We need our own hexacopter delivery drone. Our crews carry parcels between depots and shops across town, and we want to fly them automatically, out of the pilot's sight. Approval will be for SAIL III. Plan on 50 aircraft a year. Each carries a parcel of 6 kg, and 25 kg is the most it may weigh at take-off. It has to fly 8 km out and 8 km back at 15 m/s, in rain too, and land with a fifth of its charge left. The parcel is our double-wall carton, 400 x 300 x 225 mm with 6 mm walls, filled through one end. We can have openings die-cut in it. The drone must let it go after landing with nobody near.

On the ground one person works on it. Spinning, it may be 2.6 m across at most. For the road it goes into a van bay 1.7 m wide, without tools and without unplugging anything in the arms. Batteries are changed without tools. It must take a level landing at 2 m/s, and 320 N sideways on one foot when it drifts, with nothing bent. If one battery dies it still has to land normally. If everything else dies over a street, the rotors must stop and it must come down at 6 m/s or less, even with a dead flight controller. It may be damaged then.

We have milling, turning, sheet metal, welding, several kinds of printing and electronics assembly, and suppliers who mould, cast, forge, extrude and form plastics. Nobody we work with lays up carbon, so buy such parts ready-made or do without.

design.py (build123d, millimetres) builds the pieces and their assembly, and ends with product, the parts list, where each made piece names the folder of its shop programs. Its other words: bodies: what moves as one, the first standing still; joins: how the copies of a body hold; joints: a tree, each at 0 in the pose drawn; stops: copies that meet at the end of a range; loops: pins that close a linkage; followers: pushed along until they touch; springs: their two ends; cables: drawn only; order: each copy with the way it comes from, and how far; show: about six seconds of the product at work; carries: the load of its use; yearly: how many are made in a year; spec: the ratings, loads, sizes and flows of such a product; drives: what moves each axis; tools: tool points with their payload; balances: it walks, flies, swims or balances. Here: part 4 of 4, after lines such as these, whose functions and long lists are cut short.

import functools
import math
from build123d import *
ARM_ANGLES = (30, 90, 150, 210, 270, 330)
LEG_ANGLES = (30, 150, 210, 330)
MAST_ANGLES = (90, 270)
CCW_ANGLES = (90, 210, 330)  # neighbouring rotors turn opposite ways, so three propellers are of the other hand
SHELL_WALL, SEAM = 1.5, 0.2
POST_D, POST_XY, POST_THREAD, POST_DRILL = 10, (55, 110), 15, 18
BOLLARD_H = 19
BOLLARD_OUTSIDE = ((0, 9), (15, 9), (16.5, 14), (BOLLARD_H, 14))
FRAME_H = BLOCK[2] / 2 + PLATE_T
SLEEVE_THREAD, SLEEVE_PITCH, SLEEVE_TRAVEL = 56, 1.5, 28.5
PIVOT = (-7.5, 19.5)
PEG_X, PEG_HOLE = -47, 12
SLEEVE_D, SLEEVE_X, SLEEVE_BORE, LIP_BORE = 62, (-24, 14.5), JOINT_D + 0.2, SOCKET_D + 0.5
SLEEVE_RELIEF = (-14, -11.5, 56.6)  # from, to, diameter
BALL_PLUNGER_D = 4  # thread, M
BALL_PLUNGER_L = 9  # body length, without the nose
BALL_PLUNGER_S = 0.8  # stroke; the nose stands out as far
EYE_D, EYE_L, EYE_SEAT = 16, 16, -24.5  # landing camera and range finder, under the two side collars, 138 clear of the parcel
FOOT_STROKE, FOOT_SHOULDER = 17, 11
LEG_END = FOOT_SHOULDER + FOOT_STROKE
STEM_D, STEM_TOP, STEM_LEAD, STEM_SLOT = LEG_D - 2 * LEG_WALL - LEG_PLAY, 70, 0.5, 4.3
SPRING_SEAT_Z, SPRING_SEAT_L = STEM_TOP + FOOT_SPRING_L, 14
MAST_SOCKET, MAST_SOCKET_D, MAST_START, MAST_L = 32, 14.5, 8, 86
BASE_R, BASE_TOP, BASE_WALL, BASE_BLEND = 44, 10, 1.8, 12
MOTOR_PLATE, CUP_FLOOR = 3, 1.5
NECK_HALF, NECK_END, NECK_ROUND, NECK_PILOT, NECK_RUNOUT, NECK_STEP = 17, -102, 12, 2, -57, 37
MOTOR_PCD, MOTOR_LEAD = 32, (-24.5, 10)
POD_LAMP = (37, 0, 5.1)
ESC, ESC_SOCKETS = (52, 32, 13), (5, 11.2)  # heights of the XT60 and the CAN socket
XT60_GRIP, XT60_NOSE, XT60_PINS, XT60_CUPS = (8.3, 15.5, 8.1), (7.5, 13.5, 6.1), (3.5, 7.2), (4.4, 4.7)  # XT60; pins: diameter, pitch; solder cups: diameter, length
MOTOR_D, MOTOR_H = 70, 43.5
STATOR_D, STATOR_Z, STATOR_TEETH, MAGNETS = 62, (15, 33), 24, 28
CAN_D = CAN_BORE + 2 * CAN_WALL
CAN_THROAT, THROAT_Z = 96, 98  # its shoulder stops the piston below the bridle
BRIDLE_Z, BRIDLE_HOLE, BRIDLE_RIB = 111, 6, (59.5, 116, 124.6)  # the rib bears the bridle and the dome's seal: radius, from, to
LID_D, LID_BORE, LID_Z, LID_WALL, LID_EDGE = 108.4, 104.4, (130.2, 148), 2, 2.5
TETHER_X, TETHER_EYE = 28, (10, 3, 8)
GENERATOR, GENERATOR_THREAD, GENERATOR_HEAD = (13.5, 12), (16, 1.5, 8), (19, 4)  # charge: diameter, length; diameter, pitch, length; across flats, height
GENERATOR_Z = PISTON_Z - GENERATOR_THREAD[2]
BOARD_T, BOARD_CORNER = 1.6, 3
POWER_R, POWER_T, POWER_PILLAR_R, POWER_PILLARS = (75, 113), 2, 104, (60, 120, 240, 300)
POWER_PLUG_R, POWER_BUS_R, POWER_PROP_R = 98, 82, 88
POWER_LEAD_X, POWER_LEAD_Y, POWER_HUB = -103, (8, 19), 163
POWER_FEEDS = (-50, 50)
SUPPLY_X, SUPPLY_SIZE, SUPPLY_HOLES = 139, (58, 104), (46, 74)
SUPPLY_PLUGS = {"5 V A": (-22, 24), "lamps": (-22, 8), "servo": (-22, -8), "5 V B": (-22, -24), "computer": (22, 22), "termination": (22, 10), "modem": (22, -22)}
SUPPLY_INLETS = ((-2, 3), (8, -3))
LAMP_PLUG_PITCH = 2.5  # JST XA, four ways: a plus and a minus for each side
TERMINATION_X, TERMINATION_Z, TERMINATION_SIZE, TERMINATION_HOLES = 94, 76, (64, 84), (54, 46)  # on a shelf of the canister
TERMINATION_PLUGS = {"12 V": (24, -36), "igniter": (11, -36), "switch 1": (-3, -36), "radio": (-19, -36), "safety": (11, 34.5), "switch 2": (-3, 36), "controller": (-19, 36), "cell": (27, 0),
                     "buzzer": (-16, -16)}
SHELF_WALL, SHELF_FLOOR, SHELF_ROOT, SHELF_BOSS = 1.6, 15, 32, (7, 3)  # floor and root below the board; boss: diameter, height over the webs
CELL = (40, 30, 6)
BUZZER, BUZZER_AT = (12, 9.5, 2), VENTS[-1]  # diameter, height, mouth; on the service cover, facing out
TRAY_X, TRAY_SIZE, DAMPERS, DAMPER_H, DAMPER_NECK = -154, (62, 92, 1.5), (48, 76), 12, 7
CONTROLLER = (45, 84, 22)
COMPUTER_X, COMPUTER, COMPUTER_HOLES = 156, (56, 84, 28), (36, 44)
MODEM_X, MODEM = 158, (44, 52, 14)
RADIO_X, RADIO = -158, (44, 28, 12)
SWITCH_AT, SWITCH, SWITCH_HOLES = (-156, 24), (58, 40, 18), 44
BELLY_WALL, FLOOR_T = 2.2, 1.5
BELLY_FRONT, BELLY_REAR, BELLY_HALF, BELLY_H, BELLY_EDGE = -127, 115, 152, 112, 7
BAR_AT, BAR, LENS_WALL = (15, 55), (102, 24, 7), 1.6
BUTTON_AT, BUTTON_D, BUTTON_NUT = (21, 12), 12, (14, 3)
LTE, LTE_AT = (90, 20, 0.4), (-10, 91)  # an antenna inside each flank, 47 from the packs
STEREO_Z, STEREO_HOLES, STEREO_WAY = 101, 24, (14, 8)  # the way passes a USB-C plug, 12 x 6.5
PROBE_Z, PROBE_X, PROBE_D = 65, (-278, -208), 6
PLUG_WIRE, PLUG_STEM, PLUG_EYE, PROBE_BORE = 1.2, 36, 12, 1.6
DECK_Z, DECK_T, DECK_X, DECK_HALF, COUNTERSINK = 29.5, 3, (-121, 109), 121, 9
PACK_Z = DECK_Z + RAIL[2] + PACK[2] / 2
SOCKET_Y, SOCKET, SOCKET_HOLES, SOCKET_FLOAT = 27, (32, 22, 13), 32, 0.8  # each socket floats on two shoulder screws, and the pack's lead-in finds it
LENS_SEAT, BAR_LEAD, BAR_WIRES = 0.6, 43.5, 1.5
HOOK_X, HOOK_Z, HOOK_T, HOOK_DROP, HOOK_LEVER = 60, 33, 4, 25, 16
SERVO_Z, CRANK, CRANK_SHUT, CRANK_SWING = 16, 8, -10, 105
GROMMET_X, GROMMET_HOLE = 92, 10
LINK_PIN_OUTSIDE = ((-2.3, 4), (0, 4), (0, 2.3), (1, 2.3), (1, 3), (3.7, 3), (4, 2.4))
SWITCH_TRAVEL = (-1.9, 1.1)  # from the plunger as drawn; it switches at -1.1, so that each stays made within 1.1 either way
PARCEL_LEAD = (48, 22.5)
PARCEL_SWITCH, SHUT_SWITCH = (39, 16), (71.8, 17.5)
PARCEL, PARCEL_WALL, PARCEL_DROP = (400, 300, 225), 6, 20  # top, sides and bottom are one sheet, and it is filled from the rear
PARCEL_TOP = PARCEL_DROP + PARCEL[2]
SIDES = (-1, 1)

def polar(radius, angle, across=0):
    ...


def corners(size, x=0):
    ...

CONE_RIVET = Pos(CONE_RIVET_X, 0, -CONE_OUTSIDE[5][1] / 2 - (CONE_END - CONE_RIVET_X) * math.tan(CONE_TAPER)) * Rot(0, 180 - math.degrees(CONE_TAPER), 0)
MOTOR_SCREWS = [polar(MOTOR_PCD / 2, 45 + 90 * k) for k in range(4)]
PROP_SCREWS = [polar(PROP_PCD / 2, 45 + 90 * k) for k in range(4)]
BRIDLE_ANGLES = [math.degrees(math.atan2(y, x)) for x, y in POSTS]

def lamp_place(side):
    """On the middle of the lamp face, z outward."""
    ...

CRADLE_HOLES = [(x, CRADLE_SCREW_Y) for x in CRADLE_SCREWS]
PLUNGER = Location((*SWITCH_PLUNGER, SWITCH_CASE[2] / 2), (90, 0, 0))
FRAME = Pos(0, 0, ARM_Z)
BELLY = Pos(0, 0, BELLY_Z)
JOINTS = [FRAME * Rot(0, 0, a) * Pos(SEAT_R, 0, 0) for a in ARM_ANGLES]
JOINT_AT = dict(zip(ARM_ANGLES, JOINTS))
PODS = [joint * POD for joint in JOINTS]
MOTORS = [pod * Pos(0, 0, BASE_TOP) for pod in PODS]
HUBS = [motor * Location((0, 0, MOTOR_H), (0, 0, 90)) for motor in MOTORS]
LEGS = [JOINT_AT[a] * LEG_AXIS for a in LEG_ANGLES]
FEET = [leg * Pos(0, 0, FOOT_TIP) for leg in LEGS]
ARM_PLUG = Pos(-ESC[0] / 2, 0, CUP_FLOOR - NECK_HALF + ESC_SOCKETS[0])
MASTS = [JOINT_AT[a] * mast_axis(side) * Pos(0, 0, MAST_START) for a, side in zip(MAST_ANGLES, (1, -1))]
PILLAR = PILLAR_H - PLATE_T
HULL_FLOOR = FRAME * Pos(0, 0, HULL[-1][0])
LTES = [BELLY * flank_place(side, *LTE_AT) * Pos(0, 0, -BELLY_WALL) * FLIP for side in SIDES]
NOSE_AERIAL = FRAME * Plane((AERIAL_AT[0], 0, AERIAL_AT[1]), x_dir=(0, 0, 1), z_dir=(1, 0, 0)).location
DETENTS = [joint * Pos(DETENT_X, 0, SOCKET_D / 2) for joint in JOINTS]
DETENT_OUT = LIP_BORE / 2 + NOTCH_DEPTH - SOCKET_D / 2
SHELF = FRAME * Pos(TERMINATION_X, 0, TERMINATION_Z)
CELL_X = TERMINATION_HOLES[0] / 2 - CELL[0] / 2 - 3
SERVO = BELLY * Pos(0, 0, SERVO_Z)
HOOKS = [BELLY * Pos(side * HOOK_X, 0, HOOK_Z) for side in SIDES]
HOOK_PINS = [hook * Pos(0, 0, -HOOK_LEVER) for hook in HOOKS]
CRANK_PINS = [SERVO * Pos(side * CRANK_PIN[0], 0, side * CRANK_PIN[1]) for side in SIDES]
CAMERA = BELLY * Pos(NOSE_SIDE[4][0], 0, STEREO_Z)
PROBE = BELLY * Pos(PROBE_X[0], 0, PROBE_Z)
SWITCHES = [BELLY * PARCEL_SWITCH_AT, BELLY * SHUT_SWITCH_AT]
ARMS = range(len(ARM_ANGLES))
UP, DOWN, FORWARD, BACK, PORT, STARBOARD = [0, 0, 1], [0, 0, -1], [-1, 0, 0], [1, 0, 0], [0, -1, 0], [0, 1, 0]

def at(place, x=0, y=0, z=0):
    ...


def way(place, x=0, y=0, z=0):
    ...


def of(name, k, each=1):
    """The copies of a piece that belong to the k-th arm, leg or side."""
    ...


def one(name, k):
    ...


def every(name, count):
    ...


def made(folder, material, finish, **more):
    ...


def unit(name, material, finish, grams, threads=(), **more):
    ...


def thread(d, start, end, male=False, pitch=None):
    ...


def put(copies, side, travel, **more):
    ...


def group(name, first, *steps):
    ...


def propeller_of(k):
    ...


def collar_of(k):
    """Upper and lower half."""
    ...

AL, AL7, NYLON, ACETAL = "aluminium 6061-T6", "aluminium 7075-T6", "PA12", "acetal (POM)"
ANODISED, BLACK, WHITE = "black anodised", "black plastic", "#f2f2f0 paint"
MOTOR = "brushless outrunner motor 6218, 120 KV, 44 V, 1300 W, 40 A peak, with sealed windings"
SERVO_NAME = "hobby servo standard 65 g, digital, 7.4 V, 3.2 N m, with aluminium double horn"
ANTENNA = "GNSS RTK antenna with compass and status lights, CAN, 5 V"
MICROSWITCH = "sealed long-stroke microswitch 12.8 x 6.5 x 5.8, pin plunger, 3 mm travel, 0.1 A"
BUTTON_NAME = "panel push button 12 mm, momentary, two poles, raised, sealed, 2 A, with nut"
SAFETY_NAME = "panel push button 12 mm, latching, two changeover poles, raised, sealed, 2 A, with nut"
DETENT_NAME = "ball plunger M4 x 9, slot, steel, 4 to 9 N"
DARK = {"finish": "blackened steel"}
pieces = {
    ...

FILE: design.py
    "Lock sleeve": made("lock_sleeve", AL, ANODISED, threads=[thread(SLEEVE_THREAD, (SLEEVE_X[0], 0, 0), (SLEEVE_RELIEF[0], 0, 0), False, SLEEVE_PITCH)]),
    "Arm cone": made("arm_cone", AL, WHITE),
    "Arm tube": made("arm_tube", AL, WHITE),
    "Mount top": made("mount_top", AL, ANODISED),
    "Mount cup": made("mount_cup", AL, ANODISED),
    "Propeller plate": made("propeller_plate", AL, "aluminium"),
    "Collar top": made("collar_top", NYLON, BLACK),
    "Collar bottom": made("collar_bottom", NYLON, BLACK),
    "Starboard mast collar": made("starboard_mast_collar", NYLON, BLACK),
    "Port mast collar": made("port_mast_collar", NYLON, BLACK),
    "Leg bracket": made("leg_bracket", NYLON, BLACK),
    "Leg": made("leg", AL7, "#2c2e2d paint"),
    "Leg key": made("leg_key", AL7, ANODISED),
    "Foot plunger": made("foot_plunger", ACETAL, BLACK),
    "Spring seat": made("spring_seat", ACETAL, BLACK),
    "Foot": made("foot", "rubber EPDM", "#b3161c rubber"),
    "Mast": made("mast", AL, ANODISED),
    "Mast head": made("mast_head", NYLON, BLACK),
    "Canister": made("canister", NYLON, BLACK),
    "Breech": made("breech", AL, ANODISED),
    "Dome clip": made("dome_clip", "stainless spring steel 301", WHITE, flexible=True),
    "Dome seal": made("dome_seal", "foam", "dark grey foam"),
    "Piston": made("piston", NYLON, "grey plastic"),
    "Lid": made("lid", NYLON, "#f0dc3c paint"),
    "Controller tray": made("controller_tray", AL, ANODISED),
    "Power board": made("power_board", "FR4", "green"),
    "Supply board": made("supply_board", "FR4", "green"),
    "Termination board": made("termination_board", "FR4", "green"),
    "Red light board": made("red_light_board", "FR4", "white"),
    "Green light board": made("green_light_board", "FR4", "white"),
    "Red lens": made("lens", "resin", "#f01414 plastic"),
    "Green lens": made("lens", "resin", "#1ed23c plastic"),
    "Belly housing": made("belly_housing", NYLON, BLACK),
    "Belly gasket": made("belly_gasket", "foam", "dark grey foam"),
    "Belly floor": made("belly_floor", "ABS", BLACK),
    "Deck": made("deck", AL7, ANODISED, threads=[thread(3, (x, y, 0), (x, y, DECK_T)) for x, y in CRADLE_HOLES]),
    "Battery rail": made("battery_rail", NYLON, "grey plastic"),
    "Hatch": made("hatch", NYLON, BLACK),
    "Hatch pad": made("hatch_pad", "foam", "dark grey foam"),
    "Hatch gasket": made("hatch_gasket", "foam", "dark grey foam"),
    "Probe plug": made("probe_plug", "stainless steel 304", "stainless steel", flexible=True),
    "Hook block": made("hook_block", AL, "aluminium"),
    "Hook": made("hook", "stainless steel 304", "stainless steel", threads=[thread(3, (0, -HOOK_LEVER, 0), (0, -HOOK_LEVER, HOOK_T))]),
    "Link": made("link", "stainless steel 304", "stainless steel"),
    "Link pin": made("link_pin", "brass C360", "brass", threads=[thread(3, (LINK_PIN_OUTSIDE[4][0], 0, 0), (LINK_PIN_OUTSIDE[-1][0], 0, 0), True)]),
    "Servo cradle": made("servo_cradle", NYLON, "grey plastic"),
    "Parcel hanger": made("parcel_hanger", NYLON, BLACK),
    "Parcel": unit("double-wall corrugated carton 400 x 300 x 225, end-loading, die-cut", "card", "#aaa583 card", 435),
    "Parcel lid": unit("double-wall corrugated end lid 288 x 213", "card", "#aaa583 card", 45),
    "Motor base": unit(MOTOR, "aluminium 7075", "aluminium", 70, [thread(4, (x, y, 0), (x, y, 7)) for x, y in MOTOR_SCREWS]),
    "Motor cover": unit(MOTOR, "PA6-GF30", BLACK, 1),
    "Motor stator": unit(MOTOR, "copper on silicon steel", "copper", 175),
    "Motor bearing": unit(MOTOR, "bearing steel", "steel", 5),
    "Motor can": unit(MOTOR, "steel and NdFeB", "#1c1c1e paint", 80),
    "Motor bell": unit(MOTOR, "aluminium and steel", "aluminium", 55, [thread(3, (x, y, MOTOR_H), (x, y, MOTOR_H - 6.5)) for x, y in PROP_SCREWS]),
    "CCW propeller": unit("carbon propeller 27.5 x 9.2 inch, CCW", "carbon fibre", "#4a4a4d plastic", 85),
    "CW propeller": unit("carbon propeller 27.5 x 9.2 inch, CW", "carbon fibre", "#4a4a4d plastic", 85),
    "Speed controller": unit("brushless speed controller 12S 60 A, potted, with XT60 and CAN sockets", "aluminium", "dark grey anodised", 50),
    "Arm plug": unit("XT60 cable plug, 60 A", "PA6", "#e8b400 plastic", 3.5),
    "Pod lamp": {"bought": "LED 5", "finish": "#28e03c plastic"},
    "Antenna": unit(ANTENNA, "PC", "#3a3a3c plastic", 48),
    "Antenna light": unit(ANTENNA, "PC", "#3cf050 plastic", 0.3),
    "Canopy": unit("packed annular parachute canopy 7 m2, ripstop nylon", "fabric", "orange fabric", 520),  # 25 kg sink at 5.1 m/s
    "Gas generator": unit("parachute gas generator M16 x 1.5, 2 ohm igniter, all-fire 1.2 A for 2 ms", "steel", "steel", 25,
                          [thread(GENERATOR_THREAD[0], (0, 0, 0), (0, 0, GENERATOR_THREAD[2]), True, GENERATOR_THREAD[1])]),
    "Flight controller": unit("flight controller with three inertial units and two barometers, 5 V 3 W", "aluminium", "orange anodised", 75),
    "Computer": unit("companion computer, cased, 12 V 10 W", "aluminium", "dark grey anodised", 150, [thread(3, (x, y, 0), (x, y, 7)) for x, y in corners(COMPUTER_HOLES)]),
    "Modem": unit("4G modem with two antenna sockets, 12 V 3 W", "ABS", "blue plastic", 40),
    "LTE antenna": unit("self-adhesive film antenna 90 x 20, 698 to 2700 MHz, with coax lead", "polyimide", BLACK, 2),
    "Aerial": unit("self-adhesive film dipole 79 x 10, 868 MHz, with coax lead", "polyimide", BLACK, 1),
    "Termination cell": unit("rechargeable lithium-polymer pouch cell 3.7 V 600 mAh, with protection and thermistor", "lithium pouch", "aluminium", 14),
    "Buzzer": unit("magnetic buzzer 12 x 9.5, self-driven, 3 to 5 V, 30 mA, with leads", "PBT", BLACK, 2),
    "Radio": unit("backup telemetry radio 868 MHz, with antenna socket and termination output, 5 V 2 W", "aluminium", "red anodised", 25),
    "Battery switch": unit("solid-state battery switch 80 V 200 A, two-way, self-latching, with button input, opto trip input, precharge and 150 A fuse", "aluminium", "dark grey anodised", 70,
                           [thread(3, (side * SWITCH_HOLES / 2, 0, 0), (side * SWITCH_HOLES / 2, 0, 7)) for side in SIDES]),
    "Battery pack": unit("lithium battery pack 12S 44.4 V 13 Ah, 15 C, cased, with protection, thermistor and CAN monitor", "lithium cells in PC", "#30343c plastic", 2750),  # 16 km leave a quarter of their charge
    "Battery socket": unit("blind-mate battery plug, two poles of 150 A and four signal pins, keyed, float-mounted", "PA6", "#e8b400 plastic", 18),
    "Lamp": unit("round LED position lamp 40, white, 12 V 2 W", "PC", "white plastic", 18),
    "Arming button": unit(BUTTON_NAME, "stainless steel", "#d8a8b0 paint", 8, [thread(BUTTON_D, (0, 0, 0), (0, 0, -12), True, 0.75)]),
    "Safety button": unit(SAFETY_NAME, "stainless steel", "yellow paint", 8, [thread(BUTTON_D, (0, 0, 0), (0, 0, -12), True, 0.75)]),
    **{name: unit(bought, "nickel brass", "nickel", 1.1, [thread(BUTTON_D, (0, 0, 0), (0, 0, BUTTON_NUT[1]), False, 0.75)]) for name, bought in (("Button nut", BUTTON_NAME), ("Safety nut", SAFETY_NAME))},
    "Stereo camera": unit("stereo depth camera 124 x 29 x 28, USB, 5 V 2 W", "aluminium", "#242426 paint", 105,
                          [thread(3, (0, side * STEREO_HOLES / 2, 0), (-7, side * STEREO_HOLES / 2, 0)) for side in SIDES]),
    "Landing camera": unit("landing camera 16 mm, sealed, USB on a JST GH plug, 5 V", "aluminium", ANODISED, 10),
    "Range finder": unit("laser range finder 16 mm, sealed, JST GH plug, 5 V", "aluminium", ANODISED, 10),
    "Airspeed probe": unit("airspeed probe 6 x 70 with sensor, 5 V", "aluminium", "dark grey anodised", 6),
    "Servo case": unit(SERVO_NAME, "PA6-GF30", BLACK, 63),
    "Servo horn": unit(SERVO_NAME, "aluminium", "red anodised", 4, [thread(3, (side * CRANK, -HOOK_T / 2, 0), (side * CRANK, HOOK_T / 2, 0)) for side in SIDES]),
    "Microswitch": unit(MICROSWITCH, "PBT", BLACK, 0.5),
    "Switch plunger": unit(MICROSWITCH, "PBT", "red plastic", 0.01),
    "Grommet": unit("rubber grommet for a 10 mm hole, 10 x 7, 3 mm panel", "rubber", "black rubber", 0.8, flexible=True),
    "Edge guard": unit("rubber edge strip for 1.5 mm sheet, 140 long", "rubber", "black rubber", 1),
    "Damper": unit("rubber damping ball 13 x 12 for 7 mm holes", "silicone", "blue rubber", 1.6),
    "Fold bush": unit("flanged wrapped bronze bush 6 x 8 x 4, flange 12", "phosphor bronze", "bronze", 1.1),
    "Fold pin": unit("slotted spring pin ISO 8752 6 x 30, heavy duty, 26.04 kN", "spring steel", "oiled spring steel", 3.945),
    "Leg pin": unit("slotted spring pin ISO 8752 4 x 18, heavy duty, 11.24 kN", "spring steel", "oiled spring steel", 1.053),
    "Foot spring": unit("polyurethane spring rod, 90 Shore A, 30 N/mm, 13 across and 145 long when free", "polyurethane rubber", "#d98a1c rubber", 22),
    "Detent": unit(DETENT_NAME, "mild steel", "blackened steel", 0.67, [thread(BALL_PLUNGER_D, (0, 0, -BALL_PLUNGER_L), (0, 0, 0), True)]),
    "Detent ball": unit(DETENT_NAME, "hardened steel", "hardened steel", 0.064),
    "Socket screw": unit("shoulder screw 4 x 6, M3, 12.9", "alloy steel 12.9", "blackened steel", 1.7, [thread(3, (0, 0, -1.5), (0, 0, -7), True)]),
    "Hook bush": unit("flanged plain bush 4 x 5.5 x 4, flange 9.5, plastic", "filled pa6 with solid lubricant", "dark grey plastic", 0.12),
    "Hatch screw": unit("knurled thumb screw M4 x 10, with collar and locking patch, head 16 x 9.5", "stainless steel 303", "stainless steel", 8.5, [thread(4, (0, 0, 0), (0, 0, -10), True)]),
    **{name: unit("blind rivet 3.2 x 6, dome, aluminium, grip 1.5 to 3.5", "aluminium AlMg3.5", "aluminium", 0.3, set=True) for name in ("Root rivet", "Socket rivet", "Cone rivet", "Mount rivet")},
    "Sleeve ring": {"bought": "ORING 46x2"},
    "Lid ring": {"bought": "ORING 100x2.5"},
    "Gas ring": {"bought": "ORING 95x3"},
    "Parcel pad": {"bought": "FOOT 10x3"},
    "Block dowel": {"bought": "ISO2338 3x6"},
    "Hook pin": {"bought": "ISO2338 4x14"},
    "Pillar": {"bought": "STANDOFF M3x8"},  # the hardened stainless kind, which clinches in 7075
    "Collar washer": {"bought": "ISO7089 M5", **DARK},
    "Collar nut": {"bought": "ISO7040 M5", **DARK},
    "Hatch insert": {"bought": "INSERT M4x8"},
    "Socket insert": {"bought": "INSERT M3x5"},
    "Leg nut": {"bought": "ISO10511 M4"},
    "Leg washer": {"bought": "ISO7089 M4"},
    "Leg bolt": {"bought": "ISO4762 M4x30"},
    "Clamp screw": {"bought": "ISO4762 M3x14"},
    "Clamp nut": {"bought": "ISO10511 M3", **DARK},
    "Canister screw": {"bought": "ISO7380 M4x16"},
    "Collar screw": {"bought": "ISO4762 M5x25", **DARK},
    "Rim screw": {"bought": "ISO7380 M3x22", **DARK},
    "Propeller screw": {"bought": "ISO7380 M3x14", **DARK},
    **{name: {"bought": "ISO7380 M4x10"} for name in ("Stay screw", "Breech screw")},
    "Post bolt": {"bought": "ISO4762 M5x80"},
    "Post screw": {"bought": "ISO7380 M5x12"},
    "Block screw": {"bought": "ISO10642 M4x10"},
    **{name: {"bought": "ISO7380 M3x8"} for name in ("Camera screw", "Cradle screw")},
    **{name: {"bought": "ISO7380 M4x8"} for name in ("Top screw", "Bottom screw", "Motor screw")},
    **{name: {"bought": "ISO7380 M3x6"} for name in ("Board screw", "Computer screw", "Switch screw")},
    **{name: {"bought": "TAPPING 2.9x9.5"} for name in ("Shelf screw", "Deck screw", "Floor screw", "Cover screw", "Servo screw")},
}

UNLOCKED = 360 * SLEEVE_TRAVEL / SLEEVE_PITCH
bodies = {"frame": ["Bottom plate-1"]}
joints, joins, drives, stops, followers, springs = [], [], [], [], [], []
# Every screw and link pin that goes into metal has threadlocker, which no join names
# Motor mounts and collars are two-piece clamps, and the collars close solid at 500 N a bolt; only their screws, keys, pegs and rivets hold them here
for k, joint, motor in zip(ARMS, JOINTS, MOTORS):
    n = k + 1
    bodies[f"arm {n}"] = [*(one(name, k) for name in ("Arm socket", "Sleeve ring", "Detent", "Arm cone", "Cone rivet", "Arm tube", "Mount top", "Mount cup", "Mount rivet", "Speed controller", "Arm plug",
                                                      "Pod lamp", "Motor base", "Motor cover", "Motor stator")),
                          *(c for name, each in (("Fold bush", 2), ("Socket rivet", 2), ("Clamp screw", 4), ("Clamp nut", 4), ("Rim screw", 2), ("Motor bearing", 2), ("Motor screw", 4)) for c in of(name, k, each))]
    bodies |= {f"sleeve {n}": [one("Lock sleeve", k)], f"detent {n}": [one("Detent ball", k)]}
    bodies[f"rotor {n}"] = [one("Motor bell", k), one("Motor can", k), propeller_of(k), one("Propeller plate", k), *of("Propeller screw", k, 4)]
    joints += [{"name": f"fold {n}", "type": "hinge", "on": "frame", "moves": f"arm {n}", "at": at(joint, *PIVOT), "axis": UP, "range": [0, 90], "after": {f"lock {n}": UNLOCKED},
                "holds_by": [one("Fold pin", k), of("Fold bush", k, 2)[0]]},
               {"name": f"lock {n}", "type": "screw", "on": f"arm {n}", "moves": f"sleeve {n}", "at": at(joint), "axis": way(joint, 1), "pitch": SLEEVE_PITCH, "range": [0, UNLOCKED], "comes_out": True,
                "holds_by": [one("Detent ball", k), one("Lock sleeve", k)]},
               {"name": f"detent {n}", "type": "slide", "on": f"arm {n}", "moves": f"detent {n}", "at": at(DETENTS[k]), "axis": DOWN, "range": [round(DETENT_OUT - BALL_PLUNGER_S, 2), DETENT_OUT]},
               {"name": f"rotor {n}", "type": "hinge", "on": f"arm {n}", "moves": f"rotor {n}", "at": at(motor), "axis": way(motor, z=1)}]
    drives.append({"joint": f"rotor {n}", "by": [one("Motor stator", k), one("Motor can", k)], "rated": 1.8, "peak": 3, "speed": 22800})  # 3,800 rpm
    followers.append({"joint": f"detent {n}", "between": [one("Detent ball", k), one("Lock sleeve", k)], "toward": -1})
    stops += [{"joint": f"fold {n}", "at": end, "between": [one("Arm socket", k), one("Root fitting", k)]} for end in (0, 90)]
    joins += [*([block, one("Stub tube", k), "glue"] for block in of("Stub block", k, 2)), [one("Root fitting", k), one("Stub tube", k), "glue"], [one("Fold pin", k), one("Root fitting", k), "press"],
              *([bush, one("Arm socket", k), "press"] for bush in of("Fold bush", k, 2)), [one("Arm cone", k), one("Arm socket", k), "glue"], [one("Arm tube", k), one("Arm cone", k), "glue"],
              *([rivet, one("Arm socket", k), "stake"] for rivet in of("Socket rivet", k, 2)), [one("Mount rivet", k), one("Mount top", k), "stake"],
              [one("Root rivet", k), one("Root fitting", k), "stake"], [one("Cone rivet", k), one("Arm cone", k), "stake"],
              *([pin, block, "press"] for pin, block in zip(of("Block dowel", k, 2), of("Stub block", k, 2))), [one("Arm plug", k), one("Speed controller", k), "press"],
              [one("Speed controller", k), one("Mount cup", k), "glue"], [one("Pod lamp", k), one("Mount cup", k), "glue"]]  # thermal tape and silicone, which peel off
for k, place in enumerate(FEET):
    name, (slot_pin, seat_pin) = f"foot {k + 1}", of("Leg pin", k, 2)
    bodies[name] = [one("Foot plunger", k), one("Foot", k)]
    joints.append({"name": name, "type": "slide", "on": "frame", "moves": name, "at": at(place, z=LEG_END), "axis": way(place, z=1), "range": [0, FOOT_STROKE]})
    springs.append({"copy": one("Foot spring", k), "from": [name, at(place, z=STEM_TOP)], "to": ["frame", at(place, z=SPRING_SEAT_Z)]})
    stops += [{"joint": name, "at": end, "between": [one("Foot plunger", k), stop]} for end, stop in ((0, slot_pin), (FOOT_STROKE, one("Leg", k)))]
    joins += [[one("Leg", k), one("Leg bracket", k), "clamp"], [slot_pin, one("Leg", k), "press"], [seat_pin, one("Leg", k), "press"], [seat_pin, one("Spring seat", k), "press"],
              [one("Foot", k), one("Foot plunger", k), "snap"]]
# The collars hold the hull; the dome sits on their tongues and on the two lips, under its clip. White tape over the seam is left out
joins += [*([c, "Lower shell-1", "glue"] for c in ("Nose lip-1", "Tail lip-1", "Cover frame-1")), ["Dome seal-1", "Canister-1", "glue"], ["Dome clip-1", "Canister-1", "snap"], ["Belly gasket-1", "Belly housing-1", "glue"],
          *([c, "Top plate-1", "press"] for c in every("Pillar", 6)), *([c, "Bottom plate-1", "press"] for c in every("Pillar", 10)[6:]),
          *([c, plate, "snap"] for c in every("Damper", 4) for plate in ("Top plate-1", "Controller tray-1")), ["Edge guard-1", "Bottom plate-1", "snap"], ["Edge guard-2", "Top plate-1", "snap"], ["Grommet-1", "Deck-1", "snap"],
          *(pair for k, collar in enumerate(("Starboard mast collar-1", "Port mast collar-1")) for pair in ([one("Mast", k), collar, "glue"], [one("Mast head", k), one("Mast", k), "glue"])),
          *([c, "Hatch-1", "glue"] for c in ("Hatch gasket-1", *every("Hatch pad", 2))), *([c, "Deck-1", "glue"] for c in every("Battery rail", 4)), *([c, "Belly floor-1", "glue"] for c in every("Parcel pad", 4)),
          *(pair for k in range(2) for pair in ([one("Hook pin", k), one("Hook block", k), "press"], [one("Hook bush", k), one("Hook", k), "press"])), ["Parcel hanger-1", "Parcel-1", "snap"]]
joins += [["Parcel lid-1", "Parcel-1", "glue"]]  # parcel tape
joins += [[c, "Belly housing-1", "press"] for c in every("Hatch insert", 2) + every("Socket insert", 4)]  # knurled, and set with heat
joins += [["Flight controller-1", "Controller tray-1", "glue"], ["Modem-1", "Bottom plate-1", "glue"], ["Radio-1", "Bottom plate-1", "glue"], ["Termination cell-1", "Canister-1", "glue"],
          ["Aerial-1", "Nose lip-1", "glue"], ["Buzzer-1", "Service cover-1", "glue"], *([c, "Belly housing-1", "glue"] for c in every("LTE antenna", 2)),
          *([one("Antenna", k), one("Mast head", k), "glue"] for k in range(2))]  # foam tape, which peels off
joins += [["Landing camera-1", "Collar bottom-1", "glue"], ["Range finder-1", "Collar bottom-2", "glue"], *([c, "Servo cradle-1", "glue"] for c in every("Microswitch", 2)),
          *([c, "Belly housing-1", "glue"] for c in ("Lamp-1", "Lamp-2", "Red light board-1", "Green light board-1", "Red lens-1", "Green lens-1", "Airspeed probe-1"))]  # silicone, which seals and can be cut

bodies |= {"horn": ["Servo horn-1", "Link pin-1", "Link pin-2"], "lid": ["Lid-1"], "parcel": ["Parcel-1", "Parcel lid-1", "Parcel hanger-1"], "plug": ["Probe plug-1"]}
joints += [{"name": "latch", "type": "hinge", "on": "frame", "moves": "horn", "at": at(SERVO), "axis": [0, -1, 0], "range": [0, CRANK_SWING]},
           {"name": "lid", "type": "slide", "on": "frame", "moves": "lid", "at": at(FRAME, z=LID_Z[0]), "axis": UP, "range": [0, 60], "comes_out": True, "holds_by": ["Lid ring-1", "Lid-1"]},
           {"name": "plug", "type": "slide", "on": "frame", "moves": "plug", "at": at(PROBE), "axis": FORWARD, "range": [0, PLUG_STEM], "comes_out": True, "holds_by": ["Probe plug-1", "Airspeed probe-1"]},  # it is drawn before flight
           {"name": "drop", "type": "slide", "on": "frame", "moves": "parcel", "at": [0, 0, PARCEL_TOP], "axis": DOWN, "range": [0, PARCEL_DROP], "after": {"latch": CRANK_SWING}, "comes_out": True,
            "holds_by": "load"}]  # the hooks hold it; released, it falls by its own weight
drives.append({"joint": "latch", "by": ["Servo case-1", "Servo horn-1"], "rated": 1.1, "peak": 3.2, "speed": 460})
stops.append({"joint": "latch", "at": 0, "between": ["Servo horn-1", "Servo cradle-1"]})
loops = []
for k, end in enumerate(("front", "rear")):
    bodies |= {f"{end} hook": [one("Hook", k), one("Hook bush", k), one("Link pin", k + 2)], f"{end} link": [one("Link", k)]}
    joints += [{"name": f"{end} hook", "type": "hinge", "on": "frame", "moves": f"{end} hook", "at": at(HOOKS[k]), "axis": [0, SIDES[k], 0]},
               {"name": f"{end} link", "type": "hinge", "on": "horn", "moves": f"{end} link", "at": at(CRANK_PINS[k]), "axis": [0, 1, 0]}]
    loops.append({"between": [f"{end} link", f"{end} hook"], "at": at(HOOK_PINS[k]), "axis": [0, 1, 0]})
for k, (name, cam) in enumerate((("parcel switch", "Parcel hanger-1"), ("shut switch", "Hook-2"))):
    bodies[name] = [one("Switch plunger", k)]
    joints.append({"name": name, "type": "slide", "on": "frame", "moves": name, "at": at(SWITCHES[k] * PLUNGER), "axis": way(SWITCHES[k] * PLUNGER, z=1), "range": list(SWITCH_TRAVEL)})
    followers.append({"joint": name, "between": [one("Switch plunger", k), cam], "toward": -1})

# The frame first, with its electrics; then the hull, the arms and the belly. The dome goes on over the packed parachute, when every lead is plugged in.
# Each arm's leads come as one loom with its coil set by heat. It is laid in the stub, beside the leg's key, threaded through socket and tube as they go on, and plugged at both ends
order = [{"put": ["Bottom plate-1"]}, put([*every("Pillar", 10)[6:], "Edge guard-1", *every("Frame stay", 6)], UP, 15), put(every("Stay screw", 6), DOWN, 15),
         put(every("Battery switch", 2), DOWN, 20), put(every("Switch screw", 4), UP, 15), put(["Modem-1", "Radio-1"], UP, 20)]
for k, joint in zip(ARMS, JOINTS):
    order += [group(f"stub {k + 1}", one("Stub tube", k), put(of("Stub block", k, 2)[1], way(joint, -1), 60), put(of("Stub block", k, 2)[0], way(joint, -1), 20), put(of("Block dowel", k, 2), DOWN, 10),
                    put(one("Root fitting", k), way(joint, 1), 60), put(one("Root rivet", k), way(joint, y=-1), 12)),
              put(f"@stub {k + 1}", UP, 60)]

order += [put(every("Bottom screw", 24), DOWN, 15), put(every("Spacer", 4), UP, 10),
          group("top", "Top plate-1", put(every("Pillar", 6), DOWN, 15), put(["Computer-1", "Edge guard-2"], UP, 10), put(every("Computer screw", 4), DOWN, 10)), put("@top", UP, 30),
          put(every("Top screw", 24), UP, 15), put(every("Bollard", 4), UP, 10), put(every("Post bolt", 4), UP, 85), put(every("Post", 4), DOWN, 20),
          put("Power board-1", UP, 60), put(every("Board screw", 6), UP, 12), put("Supply board-1", DOWN, 30), put(every("Board screw", 10)[6:], DOWN, 12),
          put(every("Damper", 4), UP, 15), put("Controller tray-1", UP, 15), put("Flight controller-1", UP, 15),
          group("piston", "Piston-1", put("Gas ring-2", DOWN, 10)), group("breech", "Breech-1", put("Gas ring-1", UP, 10)),
          group("ejector", "Canister-1", put("@piston", DOWN, 40), put("@breech", DOWN, 20),
                *(put(one("Breech screw", k), way(joint, 1), 15) for k, joint in enumerate(JOINTS)), put("Gas generator-1", DOWN, 35), put("Dome seal-1", UP, 25)),
          put("@ejector", UP, 140), put(every("Canister screw", 6), UP, 20), put("Termination cell-1", UP, 25), put("Termination board-1", UP, 15), put(every("Shelf screw", 4), UP, 15),
          group("hull", "Lower shell-1", put("Nose lip-1", BACK, 15), put("Aerial-1", BACK, 10), put("Tail lip-1", FORWARD, 15), put("Cover frame-1", UP, 15)), put("@hull", DOWN, 220),
          group("cover", "Service cover-1", put("Buzzer-1", UP, 10)), put("@cover", DOWN, 20), put(every("Cover screw", 4), DOWN, 12)]
for k, joint, pod in zip(ARMS, JOINTS, PODS):
    n, (upper, lower), out, up, down = k + 1, collar_of(k), way(joint, 1), way(pod, z=1), way(pod, z=-1)
    keys = [put(one("Leg key", LEG_ANGLES.index(ARM_ANGLES[k])), UP, 70)] if ARM_ANGLES[k] in LEG_ANGLES else []
    order += [put(lower, DOWN, 40), *keys, put(upper, UP, 40), put(of("Collar washer", k, 2), UP, 20), put(of("Collar screw", k, 2), UP, 40), put(of("Collar washer", k + len(ARMS), 2), DOWN, 20), put(of("Collar nut", k, 2), DOWN, 20),
              group(f"socket {n}", one("Arm socket", k), put(of("Fold bush", k, 2)[0], UP, 8), put(of("Fold bush", k, 2)[1], DOWN, 8), put(one("Sleeve ring", k), out, 60),
                    put([one("Detent", k), one("Detent ball", k)], UP, 15)),
              put(f"@socket {n}", out, 25), put(one("Fold pin", k), UP, 45), put(one("Lock sleeve", k), out, 100),
              group(f"arm {n}", one("Arm tube", k), put(one("Arm cone", k), way(joint, -1), 60), put(one("Cone rivet", k), way(joint * CONE_RIVET, z=1), 12)), put(f"@arm {n}", out, 35),
              *(put(rivet, way(joint, y=side), 12) for rivet, side in zip(of("Socket rivet", k, 2), SIDES)),
              group(f"motor {n}", one("Mount top", k), put([one("Motor base", k), one("Motor cover", k), one("Motor stator", k), *of("Motor bearing", k, 2), one("Motor can", k), one("Motor bell", k)], up, 20), put(of("Motor screw", k, 4), down, 15)),
              put(f"@motor {n}", up, 30), put(one("Mount rivet", k), up, 12),
              group(f"cup {n}", one("Mount cup", k), put([one("Speed controller", k), one("Pod lamp", k)], up, 25),
                    {"put": [one("Arm plug", k)], "path": [[-9 * v for v in way(pod, 1)], [25 * v for v in up]]}),
              put(f"@cup {n}", down, 30), put(of("Clamp screw", k, 4), up, 20), put(of("Clamp nut", k, 4), down, 10), put(of("Rim screw", k, 2), down, 30),
              put(propeller_of(k), up, 20), put(one("Propeller plate", k), up, 10), put(of("Propeller screw", k, 4), up, 20)]
for k, place in enumerate(LEGS):
    down, out, (slot_pin, seat_pin), washers = way(place, z=-1), way(place, 1), of("Leg pin", k, 2), of("Leg washer", k, 2)
    order += [group(f"leg {k + 1}", one("Leg", k), put(one("Spring seat", k), down, 190), put(seat_pin, out, 20), put(one("Foot spring", k), down, 175),
                    put(one("Foot plunger", k), down, 45), put(slot_pin, out, 20), put(one("Foot", k), down, 35)),  # a vice holds the plunger in while its pin is driven
              put(f"@leg {k + 1}", down, 75), put(washers[0], way(place, y=-1), 10), put(one("Leg bolt", k), way(place, y=-1), 40), put(washers[1], way(place, y=1), 15), put(one("Leg nut", k), way(place, y=1), 15)]
for k, place in enumerate(MASTS):
    order += [put(one("Mast", k), way(place, z=1), 35), put(one("Mast head", k), way(place, z=1), 20), put([one("Antenna", k), *of("Antenna light", k, 2)], UP, 15)]
order += [put(["Landing camera-1", "Range finder-1"], DOWN, 20),
          group("belly", "Belly housing-1", put(every("Hatch insert", 2) + every("Socket insert", 4), BACK, 12), *(put(one("Lamp", k), way(lamp_place(side), z=1), 20) for k, side in enumerate(SIDES)),
                put(["Red light board-1", "Arming button-1"], PORT, 25), put(["Button nut-1", "LTE antenna-1"], STARBOARD, 20), put("Red lens-1", PORT, 15),
                put(["Green light board-1", "Safety button-1"], STARBOARD, 25), put(["Safety nut-1", "LTE antenna-2"], PORT, 20), put("Green lens-1", STARBOARD, 15),
                put(["Stereo camera-1", "Airspeed probe-1"], FORWARD, 30), put(every("Camera screw", 2), BACK, 15), put("Probe plug-1", FORWARD, 40),
                put(every("Battery socket", 2), BACK, 25), put(every("Socket screw", 4), BACK, 20), put("Belly gasket-1", UP, 25)), put("@belly", DOWN, 170)]
for k in range(2):
    order += [group(f"hook {k + 1}", one("Hook", k), put(one("Hook bush", k), STARBOARD, 8)),
              group(f"clevis {k + 1}", one("Hook block", k), put(f"@hook {k + 1}", DOWN, 20), put(one("Hook pin", k), PORT, 20))]
order += [group("servo", "Servo cradle-1", put(["Servo case-1", "Servo horn-1"], UP, 30), put(every("Servo screw", 4), PORT, 15), *(put([one("Microswitch", k), one("Switch plunger", k)], PORT, 10) for k in range(2))),
          group("deck", "Deck-1", put([*every("Battery rail", 4), "Grommet-1"], UP, 15), put("@clevis 1", UP, 40), put("@clevis 2", UP, 40), put(every("Block screw", 4), DOWN, 12), put("@servo", STARBOARD, 30),
                put(every("Cradle screw", 3), DOWN, 25), put(every("Link", 2), PORT, 10), put(every("Link pin", 4), PORT, 12)),
          put("@deck", DOWN, 60), put(every("Post screw", 4) + every("Deck screw", 4), DOWN, 20),
          put("Belly floor-1", DOWN, 15), put(every("Floor screw", 6) + every("Parcel pad", 4), DOWN, 15), put(every("Battery pack", 2), BACK, 250),
          group("hatch", "Hatch-1", put(["Hatch gasket-1", *every("Hatch pad", 2)], FORWARD, 15)), put("@hatch", BACK, 40), put(every("Hatch screw", 2), BACK, 15),
          put("Canopy-1", UP, 190), put("Lid ring-1", UP, 15), put("Lid-1", UP, 25), {"put": ["Upper shell-1"], "path": [[0, 0, 60], [-25, 0, 0], [0, 0, 110]]}, put("Dome clip-1", BACK, 80),
          group("parcel", "Parcel-1", {"put": ["Parcel hanger-1"], "path": [[0, 0, -25], [PARCEL[0], 0, 0]]}, put("Parcel lid-1", BACK, 15)),
          {"put": ["@parcel"], "path": [[0, 0, -PARCEL_DROP], [PARCEL[0], 0, 0]]}]  # slid in on the ground and lifted; the latch is open until the parcel switch shuts it

# Supply rails
#   44.4 V, 60 A in hover, 180 A peak: two 12S packs > plugs > 8 AWG > battery switches (150 A fuse) > 8 AWG > power board (60 A fuse for each arm) > XT60, 12 AWG > six 60 A speed controllers > three phases each
#     The switches close only on packs within 1 V of each other, and pass 40 A back, so that the rotors brake into the packs; they open on more, and so on a shorted pack
#   44.4 V, 2 A, twice: power board (5 A fuse each) > feeds A and B > supply board, where each converter has a fuse of its own
#   From A, 12 V, 2 A: computer, modem, termination board, and through a resetting fuse the lamps and light bars.  From B, 7.4 V, 3 A: latch servo
#     The lamps' latching plug, JST XA, fits no other socket, so that their leads can't be plugged in ahead of that fuse
#   From A and from B, 5 V, 1.5 A each: flight controller, and from it antennas and sensors
#   3.7 V: the termination cell runs the termination board, its buzzer and its two step-up converters when the 12 V fail; the board charges it, and starts without it
#   5 V, 0.4 A, from the first of these: stop radio, on its lead to that board
#   12 V from the second > safety button > firing capacitor, 11.5 V and 66 mJ > a switch in each lead, and the safety button again > gas generator, 5 A at first and over 1.2 A for 3 ms
# Signals: flight controller > CAN ring on the power board > speed controllers; packs (current, charge, cells, heat), antennas, range finder, airspeed probe, radio, servo and latch switches > flight controller;
#   cameras and modem > computer; flight controller and radio, each on a lead of its own > termination board; coax from the modem to both flanks, and from the radio to the nose
# The leads of each arm run in one braided sleeve, and the thin leads have several cores; sleeves, ties and all plugs but the pods' are left out
# Stop circuit: each battery switch runs on its own pack and latches. The arming button, one pole to each, puts them on, and held for 2 s puts them off. The termination board opens them
#   only by driving their trip inputs, so that a dead board, cell or lead leaves the rotors running. The rotors have no brakes or encoders.
# The safety button, on a lead of six cores, has to be made for the parachute to fire: one pole joins the igniter to its switch, the other the capacitor to its charger. At safe, for loading
#   and carrying, they short the igniter and drain the capacitor; with the lead off, both ways are open. The board reads both poles, and the flight controller won't take off until it
#   reports charge, cell and igniter good. The igniter's latching plug, JST JWPF, and the button's, Molex Micro-Fit, fit no other socket of the aircraft.
RED, BLACK_WIRE, GREY, YELLOW = "red rubber", "black rubber", "grey rubber", "yellow rubber"


def run(place, *stations, body="frame"):
    """Stations are x, y, z and the direction there."""
    return [[body, at(place, *s[:3]), way(place, *s[3])] for s in stations]


def cable(d, finish, *runs):
    return {"d": d, "finish": finish, "through": [station for part in runs for station in part]}


def outlet(name, across=0):
    """Where a cable leaves a socket of the supply board, which hangs under the frame."""
    x, y = SUPPLY_PLUGS[name]
    return SUPPLY_X + x, across - y, -FRAME_H - PILLAR - BOARD_T - 8


def terminal(name, along=0, across=0):
    """The same on the termination board."""
    x, y = TERMINATION_PLUGS[name]
    return TERMINATION_X + x + along, y + across, TERMINATION_Z + BOARD_T + 8


def notch(angle, side, top=40, radius=58):
    """Down through both plates, beside the leads of an arm."""
    return [(*polar(radius, angle, side * 7.5), z, DOWN) for z in (top, -28)]


def belly(*stations):
    return run(BELLY, *stations)


def inside(*stations):
    return run(FRAME, *stations)


def coil(phase):
    """Two loose turns in a stub tube; they give the 31 mm that folding the arm takes."""
    lead = (COIL_X[1] - COIL_X[0]) / 8
    return [(COIL_X[0] + lead * k, *polar(COIL_R, phase + 90 * k), (lead * 2 / math.pi, *polar(COIL_R, phase + 90 * k + 90))) for k in range(9)]


COIL_X, COIL_R, BESIDE_KEY = (-205, -85), 12, -10.5
CUP_END, CAN_END = (ARM_PLUG.position.X - XT60_GRIP[0] - XT60_CUPS[1], ARM_PLUG.position.Z), (-ESC[0] / 2, CUP_FLOOR - NECK_HALF + ESC_SOCKETS[1])
POWER_TOP = FRAME_H + PILLAR + POWER_T
cables = []
for k, a, joint, pod in zip(ARMS, ARM_ANGLES, JOINTS, PODS):
    spoke, arm = FRAME * Rot(0, 0, a), f"arm {k + 1}"
    for d, finish, start, riser, y, z, rise, phase, beside, end in ((3.8, RED, POWER_PLUG_R, 67, -3.6, -2, 17, 165, -4.2, CUP_END), (3.8, BLACK_WIRE, POWER_PLUG_R, 67, 3.6, -2, 17, 130, 0, CUP_END),
                                                                    (2.5, GREY, POWER_BUS_R, 60, 0, 3, 8, 95, 3.6, CAN_END)):
        loop, top = (start - riser) / 2, POWER_TOP + rise
        cables.append(cable(d, finish, run(spoke, (start, y, POWER_TOP + min(rise - 1, 10), UP), (start, y, top, UP), (start - loop, y, top + loop, FORWARD), (riser, y, top, DOWN), (riser, y, z + 17, DOWN), (riser + 17, y, z, BACK)),
                            run(joint, *coil(phase), (PEG_X, BESIDE_KEY, beside, BACK)), run(joint, (8, y, z, BACK), (140, y, z, BACK), body=arm),
                            run(pod, (-280, y, z, BACK), (-130, y, z, BACK), (-62, y, end[1], BACK), (end[0], y, end[1], BACK), body=arm)))
    for turn, finish in zip((0, 120, 240), (RED, YELLOW, BLACK_WIRE)):
        x, y = polar(2.25, turn)
        cables.append(cable(3.8, finish, run(pod, (MOTOR_LEAD[0] + x, y, CUP_FLOOR - NECK_HALF + ESC[2], UP), (MOTOR_LEAD[0] + x, y, BASE_TOP + STATOR_Z[0] - 2, UP), body=arm)))
    cables.append(cable(1.2, GREY, run(pod, (ESC[0] / 2, 0, -6, BACK), (POD_LAMP[0] - 4, 0, -6, BACK), (POD_LAMP[0], 0, -10.5, DOWN), body=arm)))
EYE_WAYS = ([(36, 84, 82, BACK), (112, 60, 66, (1, -0.3, -0.3)), (144, COMPUTER[1] / 2, 39, PORT)], [(-20, -86, 76, FORWARD), (-60, -84, 74, (-1, 0.3, -0.1)), (-122, -56, 62, (-1, 0.2, -0.4)), (-146, -31, 44, STARBOARD)])
for side, mast, a, onward in zip((1, -1), MASTS, MAST_ANGLES, EYE_WAYS):
    cables += [cable(2.5, GREY, run(mast, (0, 0, MAST_L + 6, DOWN), (0, 0, 0, DOWN)), run(JOINT_AT[a], (PEG_X, 0, 28, DOWN), (PEG_X, 0, 18, DOWN), (PEG_X - 10, 0, 9, FORWARD), *((x, 0, 0, FORWARD) for x in reversed(COIL_X))),
                     run(FRAME * Rot(0, 0, a), (84, side * 8, 8, FORWARD), (68, side * 8.5, 22, UP), (68, side * 10, 60, UP)), inside((-35, side * 62, 70, FORWARD), (TRAY_X + CONTROLLER[0] / 2, side * 22, 44, FORWARD))),
               cable(2, BLACK_WIRE, run(JOINT_AT[a], (PEG_X, 0, EYE_SEAT, UP), (PEG_X, 0, -17, UP), (PEG_X - 10, 0, -8, FORWARD), *((x, 0, -3, FORWARD) for x in reversed(COIL_X))),
                     run(FRAME * Rot(0, 0, a), (84, -side * 8, 8, FORWARD), (68, -side * 8.5, 22, UP), (68, -side * 10, 58, UP)), inside(*onward))]
for k, side in enumerate(SIDES):
    back, fore, aft = BELLY_FRONT + BELLY_WALL - SOCKET[0] / 2, 180 - side * 30, side * 30
    switch_face = SWITCH_AT[0] + SWITCH[0] / 2
    for finish, j, y in ((RED, -1, POWER_LEAD_Y[0]), (BLACK_WIRE, 1, POWER_LEAD_Y[1])):
        cables += [cable(6.5, finish, belly((back, side * (SOCKET_Y + j * 5.5), PACK_Z, FORWARD), (back - 24, side * (y + 8), PACK_Z + 24, UP)), inside((back - 22, side * (y + 8), -FRAME_H - SWITCH[2], UP))),
                   cable(6.5, finish, inside((switch_face, side * y, -36, BACK), (POWER_LEAD_X, side * y, -12, UP), (POWER_LEAD_X, side * y, FRAME_H + PILLAR, UP)))]
    inlet, feed = (SUPPLY_X + SUPPLY_INLETS[k][0], -SUPPLY_INLETS[k][1]), polar(POWER_PLUG_R, POWER_FEEDS[k])
    cables += [
        cable(2, GREY, belly((back, side * SOCKET_Y, PACK_Z + 4.5, FORWARD), (back - 10, side * 22, PACK_Z + 18, (-0.3, -side * 0.5, 1)), (-168, side * 9, 128, (-0.3, 0, 1))),
              inside((-173, side * 9, -68, (-0.5, 0, 1)), (-190, side * 14, -52, (-1, 0, 1)), (-202, side * 20, -20, UP), (-200, side * 22, 24, UP), (TRAY_X - CONTROLLER[0] / 2, side * 22, 44, BACK))),
        cable(3.4, RED, inside((*feed, POWER_TOP + 10, UP), (*polar(78, side * 47), POWER_TOP + 29, (*polar(-1, side * 58), 0)), *notch(aft, side), (64, side * 44, -50, (1, 0, -0.3)),
                               (108, side * 15, -61, (1, -side * 0.4, 0)), (inlet[0] - 14, inlet[1], -61, BACK), (*inlet, -FRAME_H - PILLAR - BOARD_T - 12, UP))),
        cable(3, GREY, inside((*outlet("5 V A" if side < 0 else "5 V B"), DOWN), (104, side * 36, -52, (-1, side * 0.7, 0)), (56, side * 66, -46, (-1, side * 0.4, 0)), (0, side * 76, -46, FORWARD), (-140, side * 60, -46, FORWARD),
                              (-168, side * 57, -18, UP), (-166, side * 57, 28, UP), (-160, side * 42, 45, (0, -side, 0)), (-160, side * 31, 45, (0, -side, 0)))),
        cable(2, YELLOW, inside((*terminal(f"switch {k + 1}"), UP), (80, side * 44, 97, (-1, side * 0.6, 0)), (28, side * 70, 100, (-1, side * 0.1, 0)), (-22, side * 66, 84, (-1, -side * 0.4, -0.6)),
                                *notch(fore, -side), (-66, side * 40, -36, FORWARD), (switch_face, side * 33, -30, FORWARD))),
        cable(3, GREY, inside((*outlet("computer" if side < 0 else "modem"), DOWN), (161, side * 38, -53, (0, side, 0)), (160, side * 60, -28, UP),
                              *([(158, -60, 24, UP), (158, -COMPUTER[1] / 2, 39, STARBOARD)] if side < 0 else [(159, 46, -15, PORT), (158, MODEM[1] / 2, -16, PORT)]))),
        cable(1.4, BLACK_WIRE, inside((150, side * MODEM[1] / 2, -16, (0, side, 0)), (151, side * 59, -28, DOWN), (120, side * 72, -44, FORWARD), (56, side * 68, -56, (-1, 0, -0.3)), (22, side * 64, -76, (-1, 0, -1.5))),
              belly((6, side * 92, 122, (-0.2, side, -0.3)), (0, side * 111, 102, (0, side * 0.6, -1)), (LTE_AT[0] + 4, side * 134, LTE_AT[1], (-0.3, side, 0))), run(LTES[k], (0, 0, 2, DOWN))),
        cable(1.5, YELLOW, belly((BUTTON_AT[0] + side, 18 - BELLY_HALF, BUTTON_AT[1], STARBOARD), (BUTTON_AT[0] + side, -126, 20, UP), (BUTTON_AT[0] + side, -126, 50, UP), (24 + side, -109, 104, UP)),
              inside((14, -84, -88 + side, (-0.6, 1, 0)), (-30, -62, -82 + side, FORWARD), (-84, side * 14 - 30, -70, (-1, side * 0.4 + 0.5, 1)), (-108, side * 34, -44, (-1, side * 0.4, 0.6)), (switch_face, side * 39, -37, FORWARD)))]
    for finish, j in ((RED, 1), (BLACK_WIRE, -1)):
        x, z, wall = BAR_AT[0] - BAR_LEAD, BAR_AT[1] + j * BAR_WIRES, side * (BELLY_HALF - LENS_SEAT)
        cables += [cable(1.4, finish, inside((*outlet("lamps", (j + side / 2) * LAMP_PLUG_PITCH), DOWN), (104, side * 6 - 8, j - 53, (-1, side * 0.6, 0)), (72, side * 30, j - 61, (-1, side, 0)), (48, side * 52, j - 62, (-1, side, -0.3)),
                                             (36 + j, side * 60, -76, DOWN), (30 + j, side * 85, -92, (0, side, 0))),
                         belly((12 + j, side * 110, 100, DOWN), (-14, side * 120, z + 11, (-1, side * 0.3, -1)), (x - BAR_WIRES, side * 143, z, (0, side, 0)), (x - BAR_WIRES, wall, z, (0, side, 0)))),
                   cable(1.4, finish, belly((x + BAR_WIRES, wall, z, (0, -side, 0)), (x + BAR_WIRES, side * 140, z, (0, -side, 0)), (-50, side * 122, z + 4, FORWARD)), run(BELLY * lamp_place(side), (2 * j, 0, -14, UP)))]
for finish, j in ((RED, -1), (BLACK_WIRE, 1)):
    cables += [cable(1.4, finish, run(SHELF, (CELL_X + CELL[0] / 2, 2 * j, CELL[2] / 2 - SHELF_FLOOR, BACK), (41, 2 * j, 6, UP), (34, 2 * j, 18, FORWARD)), inside((*terminal("cell", 0, 2 * j), DOWN))),
               cable(1.2, finish, run(HULL_FLOOR, (BUZZER_AT[0] + j, BUZZER_AT[1], SHELL_WALL + BUZZER[1], UP)),
                     inside((172 + j, 36, -52, (0.3, 1, 0.2)), (176 + j, 56, -26, UP), (172 + j, 54, 44, (-0.2, 0, 1)), (130 + j, 12, 100 + j, (-1, -0.8, 0.2)), (90, -12, 104 + j, (-1, -0.4, -0.2)),
                            (*terminal("buzzer", -3.75 * j), DOWN)))]
cables += [
    cable(2.5, GREY, inside((TRAY_X + CONTROLLER[0] / 2, 0, 44, BACK), (-104, 10, 62, BACK), (*polar(POWER_BUS_R, POWER_HUB), POWER_TOP + 8, DOWN))),
    cable(3, GREY, inside((TRAY_X + CONTROLLER[0] / 2, -11, 44, BACK), (-70, -50, 88, (1, -0.8, 0)), (0, -84, 90, BACK), (104, -62, 72, (1, 0.3, -0.4)), (134, -COMPUTER[1] / 2, 39, STARBOARD))),
    cable(2, GREY, inside((TRAY_X - CONTROLLER[0] / 2, 0, 44, FORWARD), (-198, 0, 20, DOWN), (-196, -3, -6, DOWN), (RADIO_X - RADIO[0] / 2, -5, -17, BACK))),
    cable(1.4, BLACK_WIRE, inside((RADIO_X - RADIO[0] / 2, 5, -17, FORWARD)), run(NOSE_AERIAL, (0, 0, 2, DOWN))),
    cable(3, GREY, inside((COMPUTER_X + COMPUTER[0] / 2, 0, 39, BACK), (202, 0, 20, DOWN), (202, 0, 2, DOWN), (MODEM_X + MODEM[0] / 2, 0, -16, FORWARD))),
    cable(2, RED, inside((*outlet("termination"), DOWN), (174, -26, -51, (0.3, -1, 0)), (176, -56, -26, UP), (172, -54, 44, (-0.2, 0, 1)), (132, -41, 92, (-1, 0.3, 0.3)), (*terminal("12 V"), DOWN))),
    cable(2, GREY, inside((*terminal("controller"), UP), (62, 42, 94, (-1, 0.5, 0)), (0, 62, 90, FORWARD), (-72, 32, 84, (-1, -0.6, -0.3)), (TRAY_X + CONTROLLER[0] / 2, 11, 44, FORWARD))),
    cable(2.5, GREY, inside((*terminal("radio"), UP), (62, -42, 94, (-1, -0.5, 0)), (0, -62, 90, FORWARD), (-46, -34, 72, (-0.6, 1, -1)), notch(210, -1)[0], (*polar(58, 210, -7.5), 8, DOWN), (-70, -13, -8, (-1, 0.6, -0.3)),
                          (-92, 0, -12, FORWARD), (-114, 0, -14, FORWARD), (RADIO_X + RADIO[0] / 2, -5, -17, FORWARD))),
    cable(2, "orange rubber", inside((*terminal("igniter"), UP), (92, -29, 98, FORWARD), (60, -24, 90, (-0.6, 0, -1)), (55, -19, 62, DOWN), (55.5, -19.5, 46, DOWN), *notch(330, 1, 27),
                                     (56, -14, -54, DOWN), (51.3, -13.5, -66, (-1, 0, -0.9)), (38, -10, -70, (-1, 0.3, -0.1)), (12, 0, -72, FORWARD),
                                     (0, 0, GENERATOR_Z - GENERATOR_HEAD[1], UP), (0, 0, GENERATOR_Z, UP))),
    cable(3.4, YELLOW, inside((*terminal("safety"), UP), (92, 30, 99, FORWARD), (60, 20, 90, (-0.6, -0.2, -1)), (55, 19, 62, DOWN), (55.5, 19.5, 46, DOWN), *notch(30, -1, 27),
                              (62, 42, -39, (0, 1, -0.4)), (54, 56, -54, (-0.6, 0.6, -1)), (43, 62, -74, (-0.4, 0.3, -1)), (36, 86, -90, STARBOARD)),
          belly((24, 109, 104, DOWN), (BUTTON_AT[0], 126, 50, DOWN), (BUTTON_AT[0], 126, 20, DOWN), (BUTTON_AT[0], BELLY_HALF - 18, BUTTON_AT[1], STARBOARD))),
    cable(2.5, RED, inside((*outlet("servo"), DOWN), (102, 20, -50, (-1, 0.8, 0.2)), (80, 42, -48, (-1, 0.8, -0.3)), (60, 50, -61, (-1, 0.1, -0.6)), (42, 50, -76, DOWN), (46, 26, -92, PORT)),
          belly((54, 0, 100, DOWN), (GROMMET_X, 1.2, 44, DOWN), (GROMMET_X, 1.2, 22, DOWN), (93, 14, 11, STARBOARD), (78, 35, 11, FORWARD), (10.1, 36, SERVO_Z, FORWARD))),
    cable(4, BLACK_WIRE, run(CAMERA, (0, 0, 0, BACK), (22, 0, 0, BACK)),
          inside((-150, 0, -72, UP), (-132, 0, -54, BACK), (-60, -56, -56, (1, -0.8, 0)), (0, -84, -54, BACK), (120, -64, -52, BACK), (146, -57, -22, UP), (146, -56, 24, UP), (144, -COMPUTER[1] / 2, 39, STARBOARD))),
    cable(1.5, GREY, belly((PROBE_X[1], 0, PROBE_Z, BACK), (-198, 0, PROBE_Z, BACK), (-176, -6, 90, UP)),
          inside((-172, -4, -74, UP), (-188, -6, -52, (-1, 0, 1)), (-202, -10, -20, UP), (-200, -11, 24, UP), (TRAY_X - CONTROLLER[0] / 2, -11, 44, BACK)))]
SWITCH_WAY = (inside((TRAY_X + 12, 31, 44, STARBOARD), (-143, 48, 42, (0, 1, -0.5)), (-146, 55, 24, DOWN), (-146, 56, -30, DOWN), (-112, 40, -58, (1, -0.6, -0.3)), (-88, 22, -76, (1, -0.5, -1))), belly((-40, 0, 96, (1, 0, -0.3)), (GROMMET_X, -1.5, 44, DOWN), (GROMMET_X, -1.5, 23, DOWN)))
cables += [cable(1.5, GREY, *SWITCH_WAY, belly((84, -1, SHUT_SWITCH[1], FORWARD), (SHUT_SWITCH[0] + 4.7, 0, SHUT_SWITCH[1], FORWARD))),
           cable(1.5, YELLOW, belly((GROMMET_X + 1.5, -1.5, 23, DOWN), (96, 14, 8, STARBOARD), (80, 38, 8, FORWARD), (10.1, 38.2, SERVO_Z, FORWARD))),  # the servo's signal, from the same lead
           cable(1.5, GREY, belly((SHUT_SWITCH[0] + 4.7, 0, SHUT_SWITCH[1] - 5, BACK), (88, 14, 14, STARBOARD), (78, 34, 18, FORWARD), (56, 34, PARCEL_LEAD[1], FORWARD), (PARCEL_LEAD[0], 24, PARCEL_LEAD[1], PORT),
                                  (PARCEL_LEAD[0], 14, PARCEL_LEAD[1], PORT), (PARCEL_SWITCH[0] + 5, 10, PARCEL_SWITCH[1] + 5, (-1, 0, -1))))]
CORD, BRIDLE_FOOT = "yellow fabric", (math.hypot(*POST_XY) - BOLLARD_OUTSIDE[0][1] / 2, 0, FRAME_H + BOLLARD_H - 6)
BRIDLE_WAY = (CAN_D / 2 - BRIDLE_FOOT[0], 0, BRIDLE_Z - BRIDLE_FOOT[2])
cables += [cable(3, CORD, run(FRAME * Rot(0, 0, a), (*BRIDLE_FOOT, BRIDLE_WAY), (CAN_D / 2 + 6, 0, BRIDLE_Z - 4, BRIDLE_WAY), (CAN_THROAT / 2, 0, BRIDLE_Z, FORWARD))) for a in BRIDLE_ANGLES]  # the bridle, of aramid
cables.append(cable(2, CORD, inside((TETHER_X, 0, LID_Z[1] - LID_WALL - 4, STARBOARD), (0, TETHER_X, LID_Z[0] + 8, FORWARD), (-TETHER_X, 0, LID_Z[0] - LID_WALL, DOWN))))  # it keeps the lid with the canopy
THRUST, LATCH_LOAD, FOOT_LOAD = 82, 180, 320  # newtons: one rotor at full power; the parcel at 3 g; a landing with drift


def spin(turns):
    return {f"rotor {k + 1}": 360 * turns * (1 if ARM_ANGLES[k] in CCW_ANGLES else -1) for k in ARMS}


product = {
    "name": "Hexacopter delivery drone",
    "yearly": 50,
    "pieces": pieces,
    "bodies": bodies,
    "joins": joins,
    "joints": joints,
    "stops": stops,
    "loops": loops,
    "followers": followers,
    "springs": springs,
    "drives": drives,
    "tools": [{"on": "Hook-1", "at": at(HOOKS[0], z=-HOOK_DROP), "payload_kg": 3}, {"on": "Hook-2", "at": at(HOOKS[1], z=-HOOK_DROP), "payload_kg": 3}],  # the 6 kg parcel hangs on both
    "balances": True,
    "cables": cables,
    "order": order,
    "show": [{"move": spin(4), "seconds": 2, "steady": True}, {"move": {"latch": CRANK_SWING}, "seconds": 0.6}, {"move": {"drop": PARCEL_DROP}, "seconds": 0.3}, {"move": spin(6.25), "seconds": 1.3, "steady": True},
             {"move": {f"lock {k + 1}": UNLOCKED for k in ARMS}, "seconds": 0.8}, {"move": {f"fold {k + 1}": 75 for k in ARMS}, "seconds": 1.5}],
    "carries": [{"on": ["Parcel hanger-1"], "newtons": 60}],
    "spec": {"grams": 19000,  # 25 kg at take-off, less the 6 kg parcel
             "volts": 44.4, "watts": 2700,
             "loads": [{"on": one("Motor bell", k), "newtons": THRUST, "way": way(MOTORS[k], z=1), "at": at(HUBS[k])} for k in ARMS]
             + [{"on": "Parcel hanger-1", "newtons": LATCH_LOAD, "way": DOWN}, {"on": "Foot plunger-1", "newtons": FOOT_LOAD, "way": way(FEET[0], y=1), "at": at(FEET[0], z=FOOT_SHOULDER)}]},
}
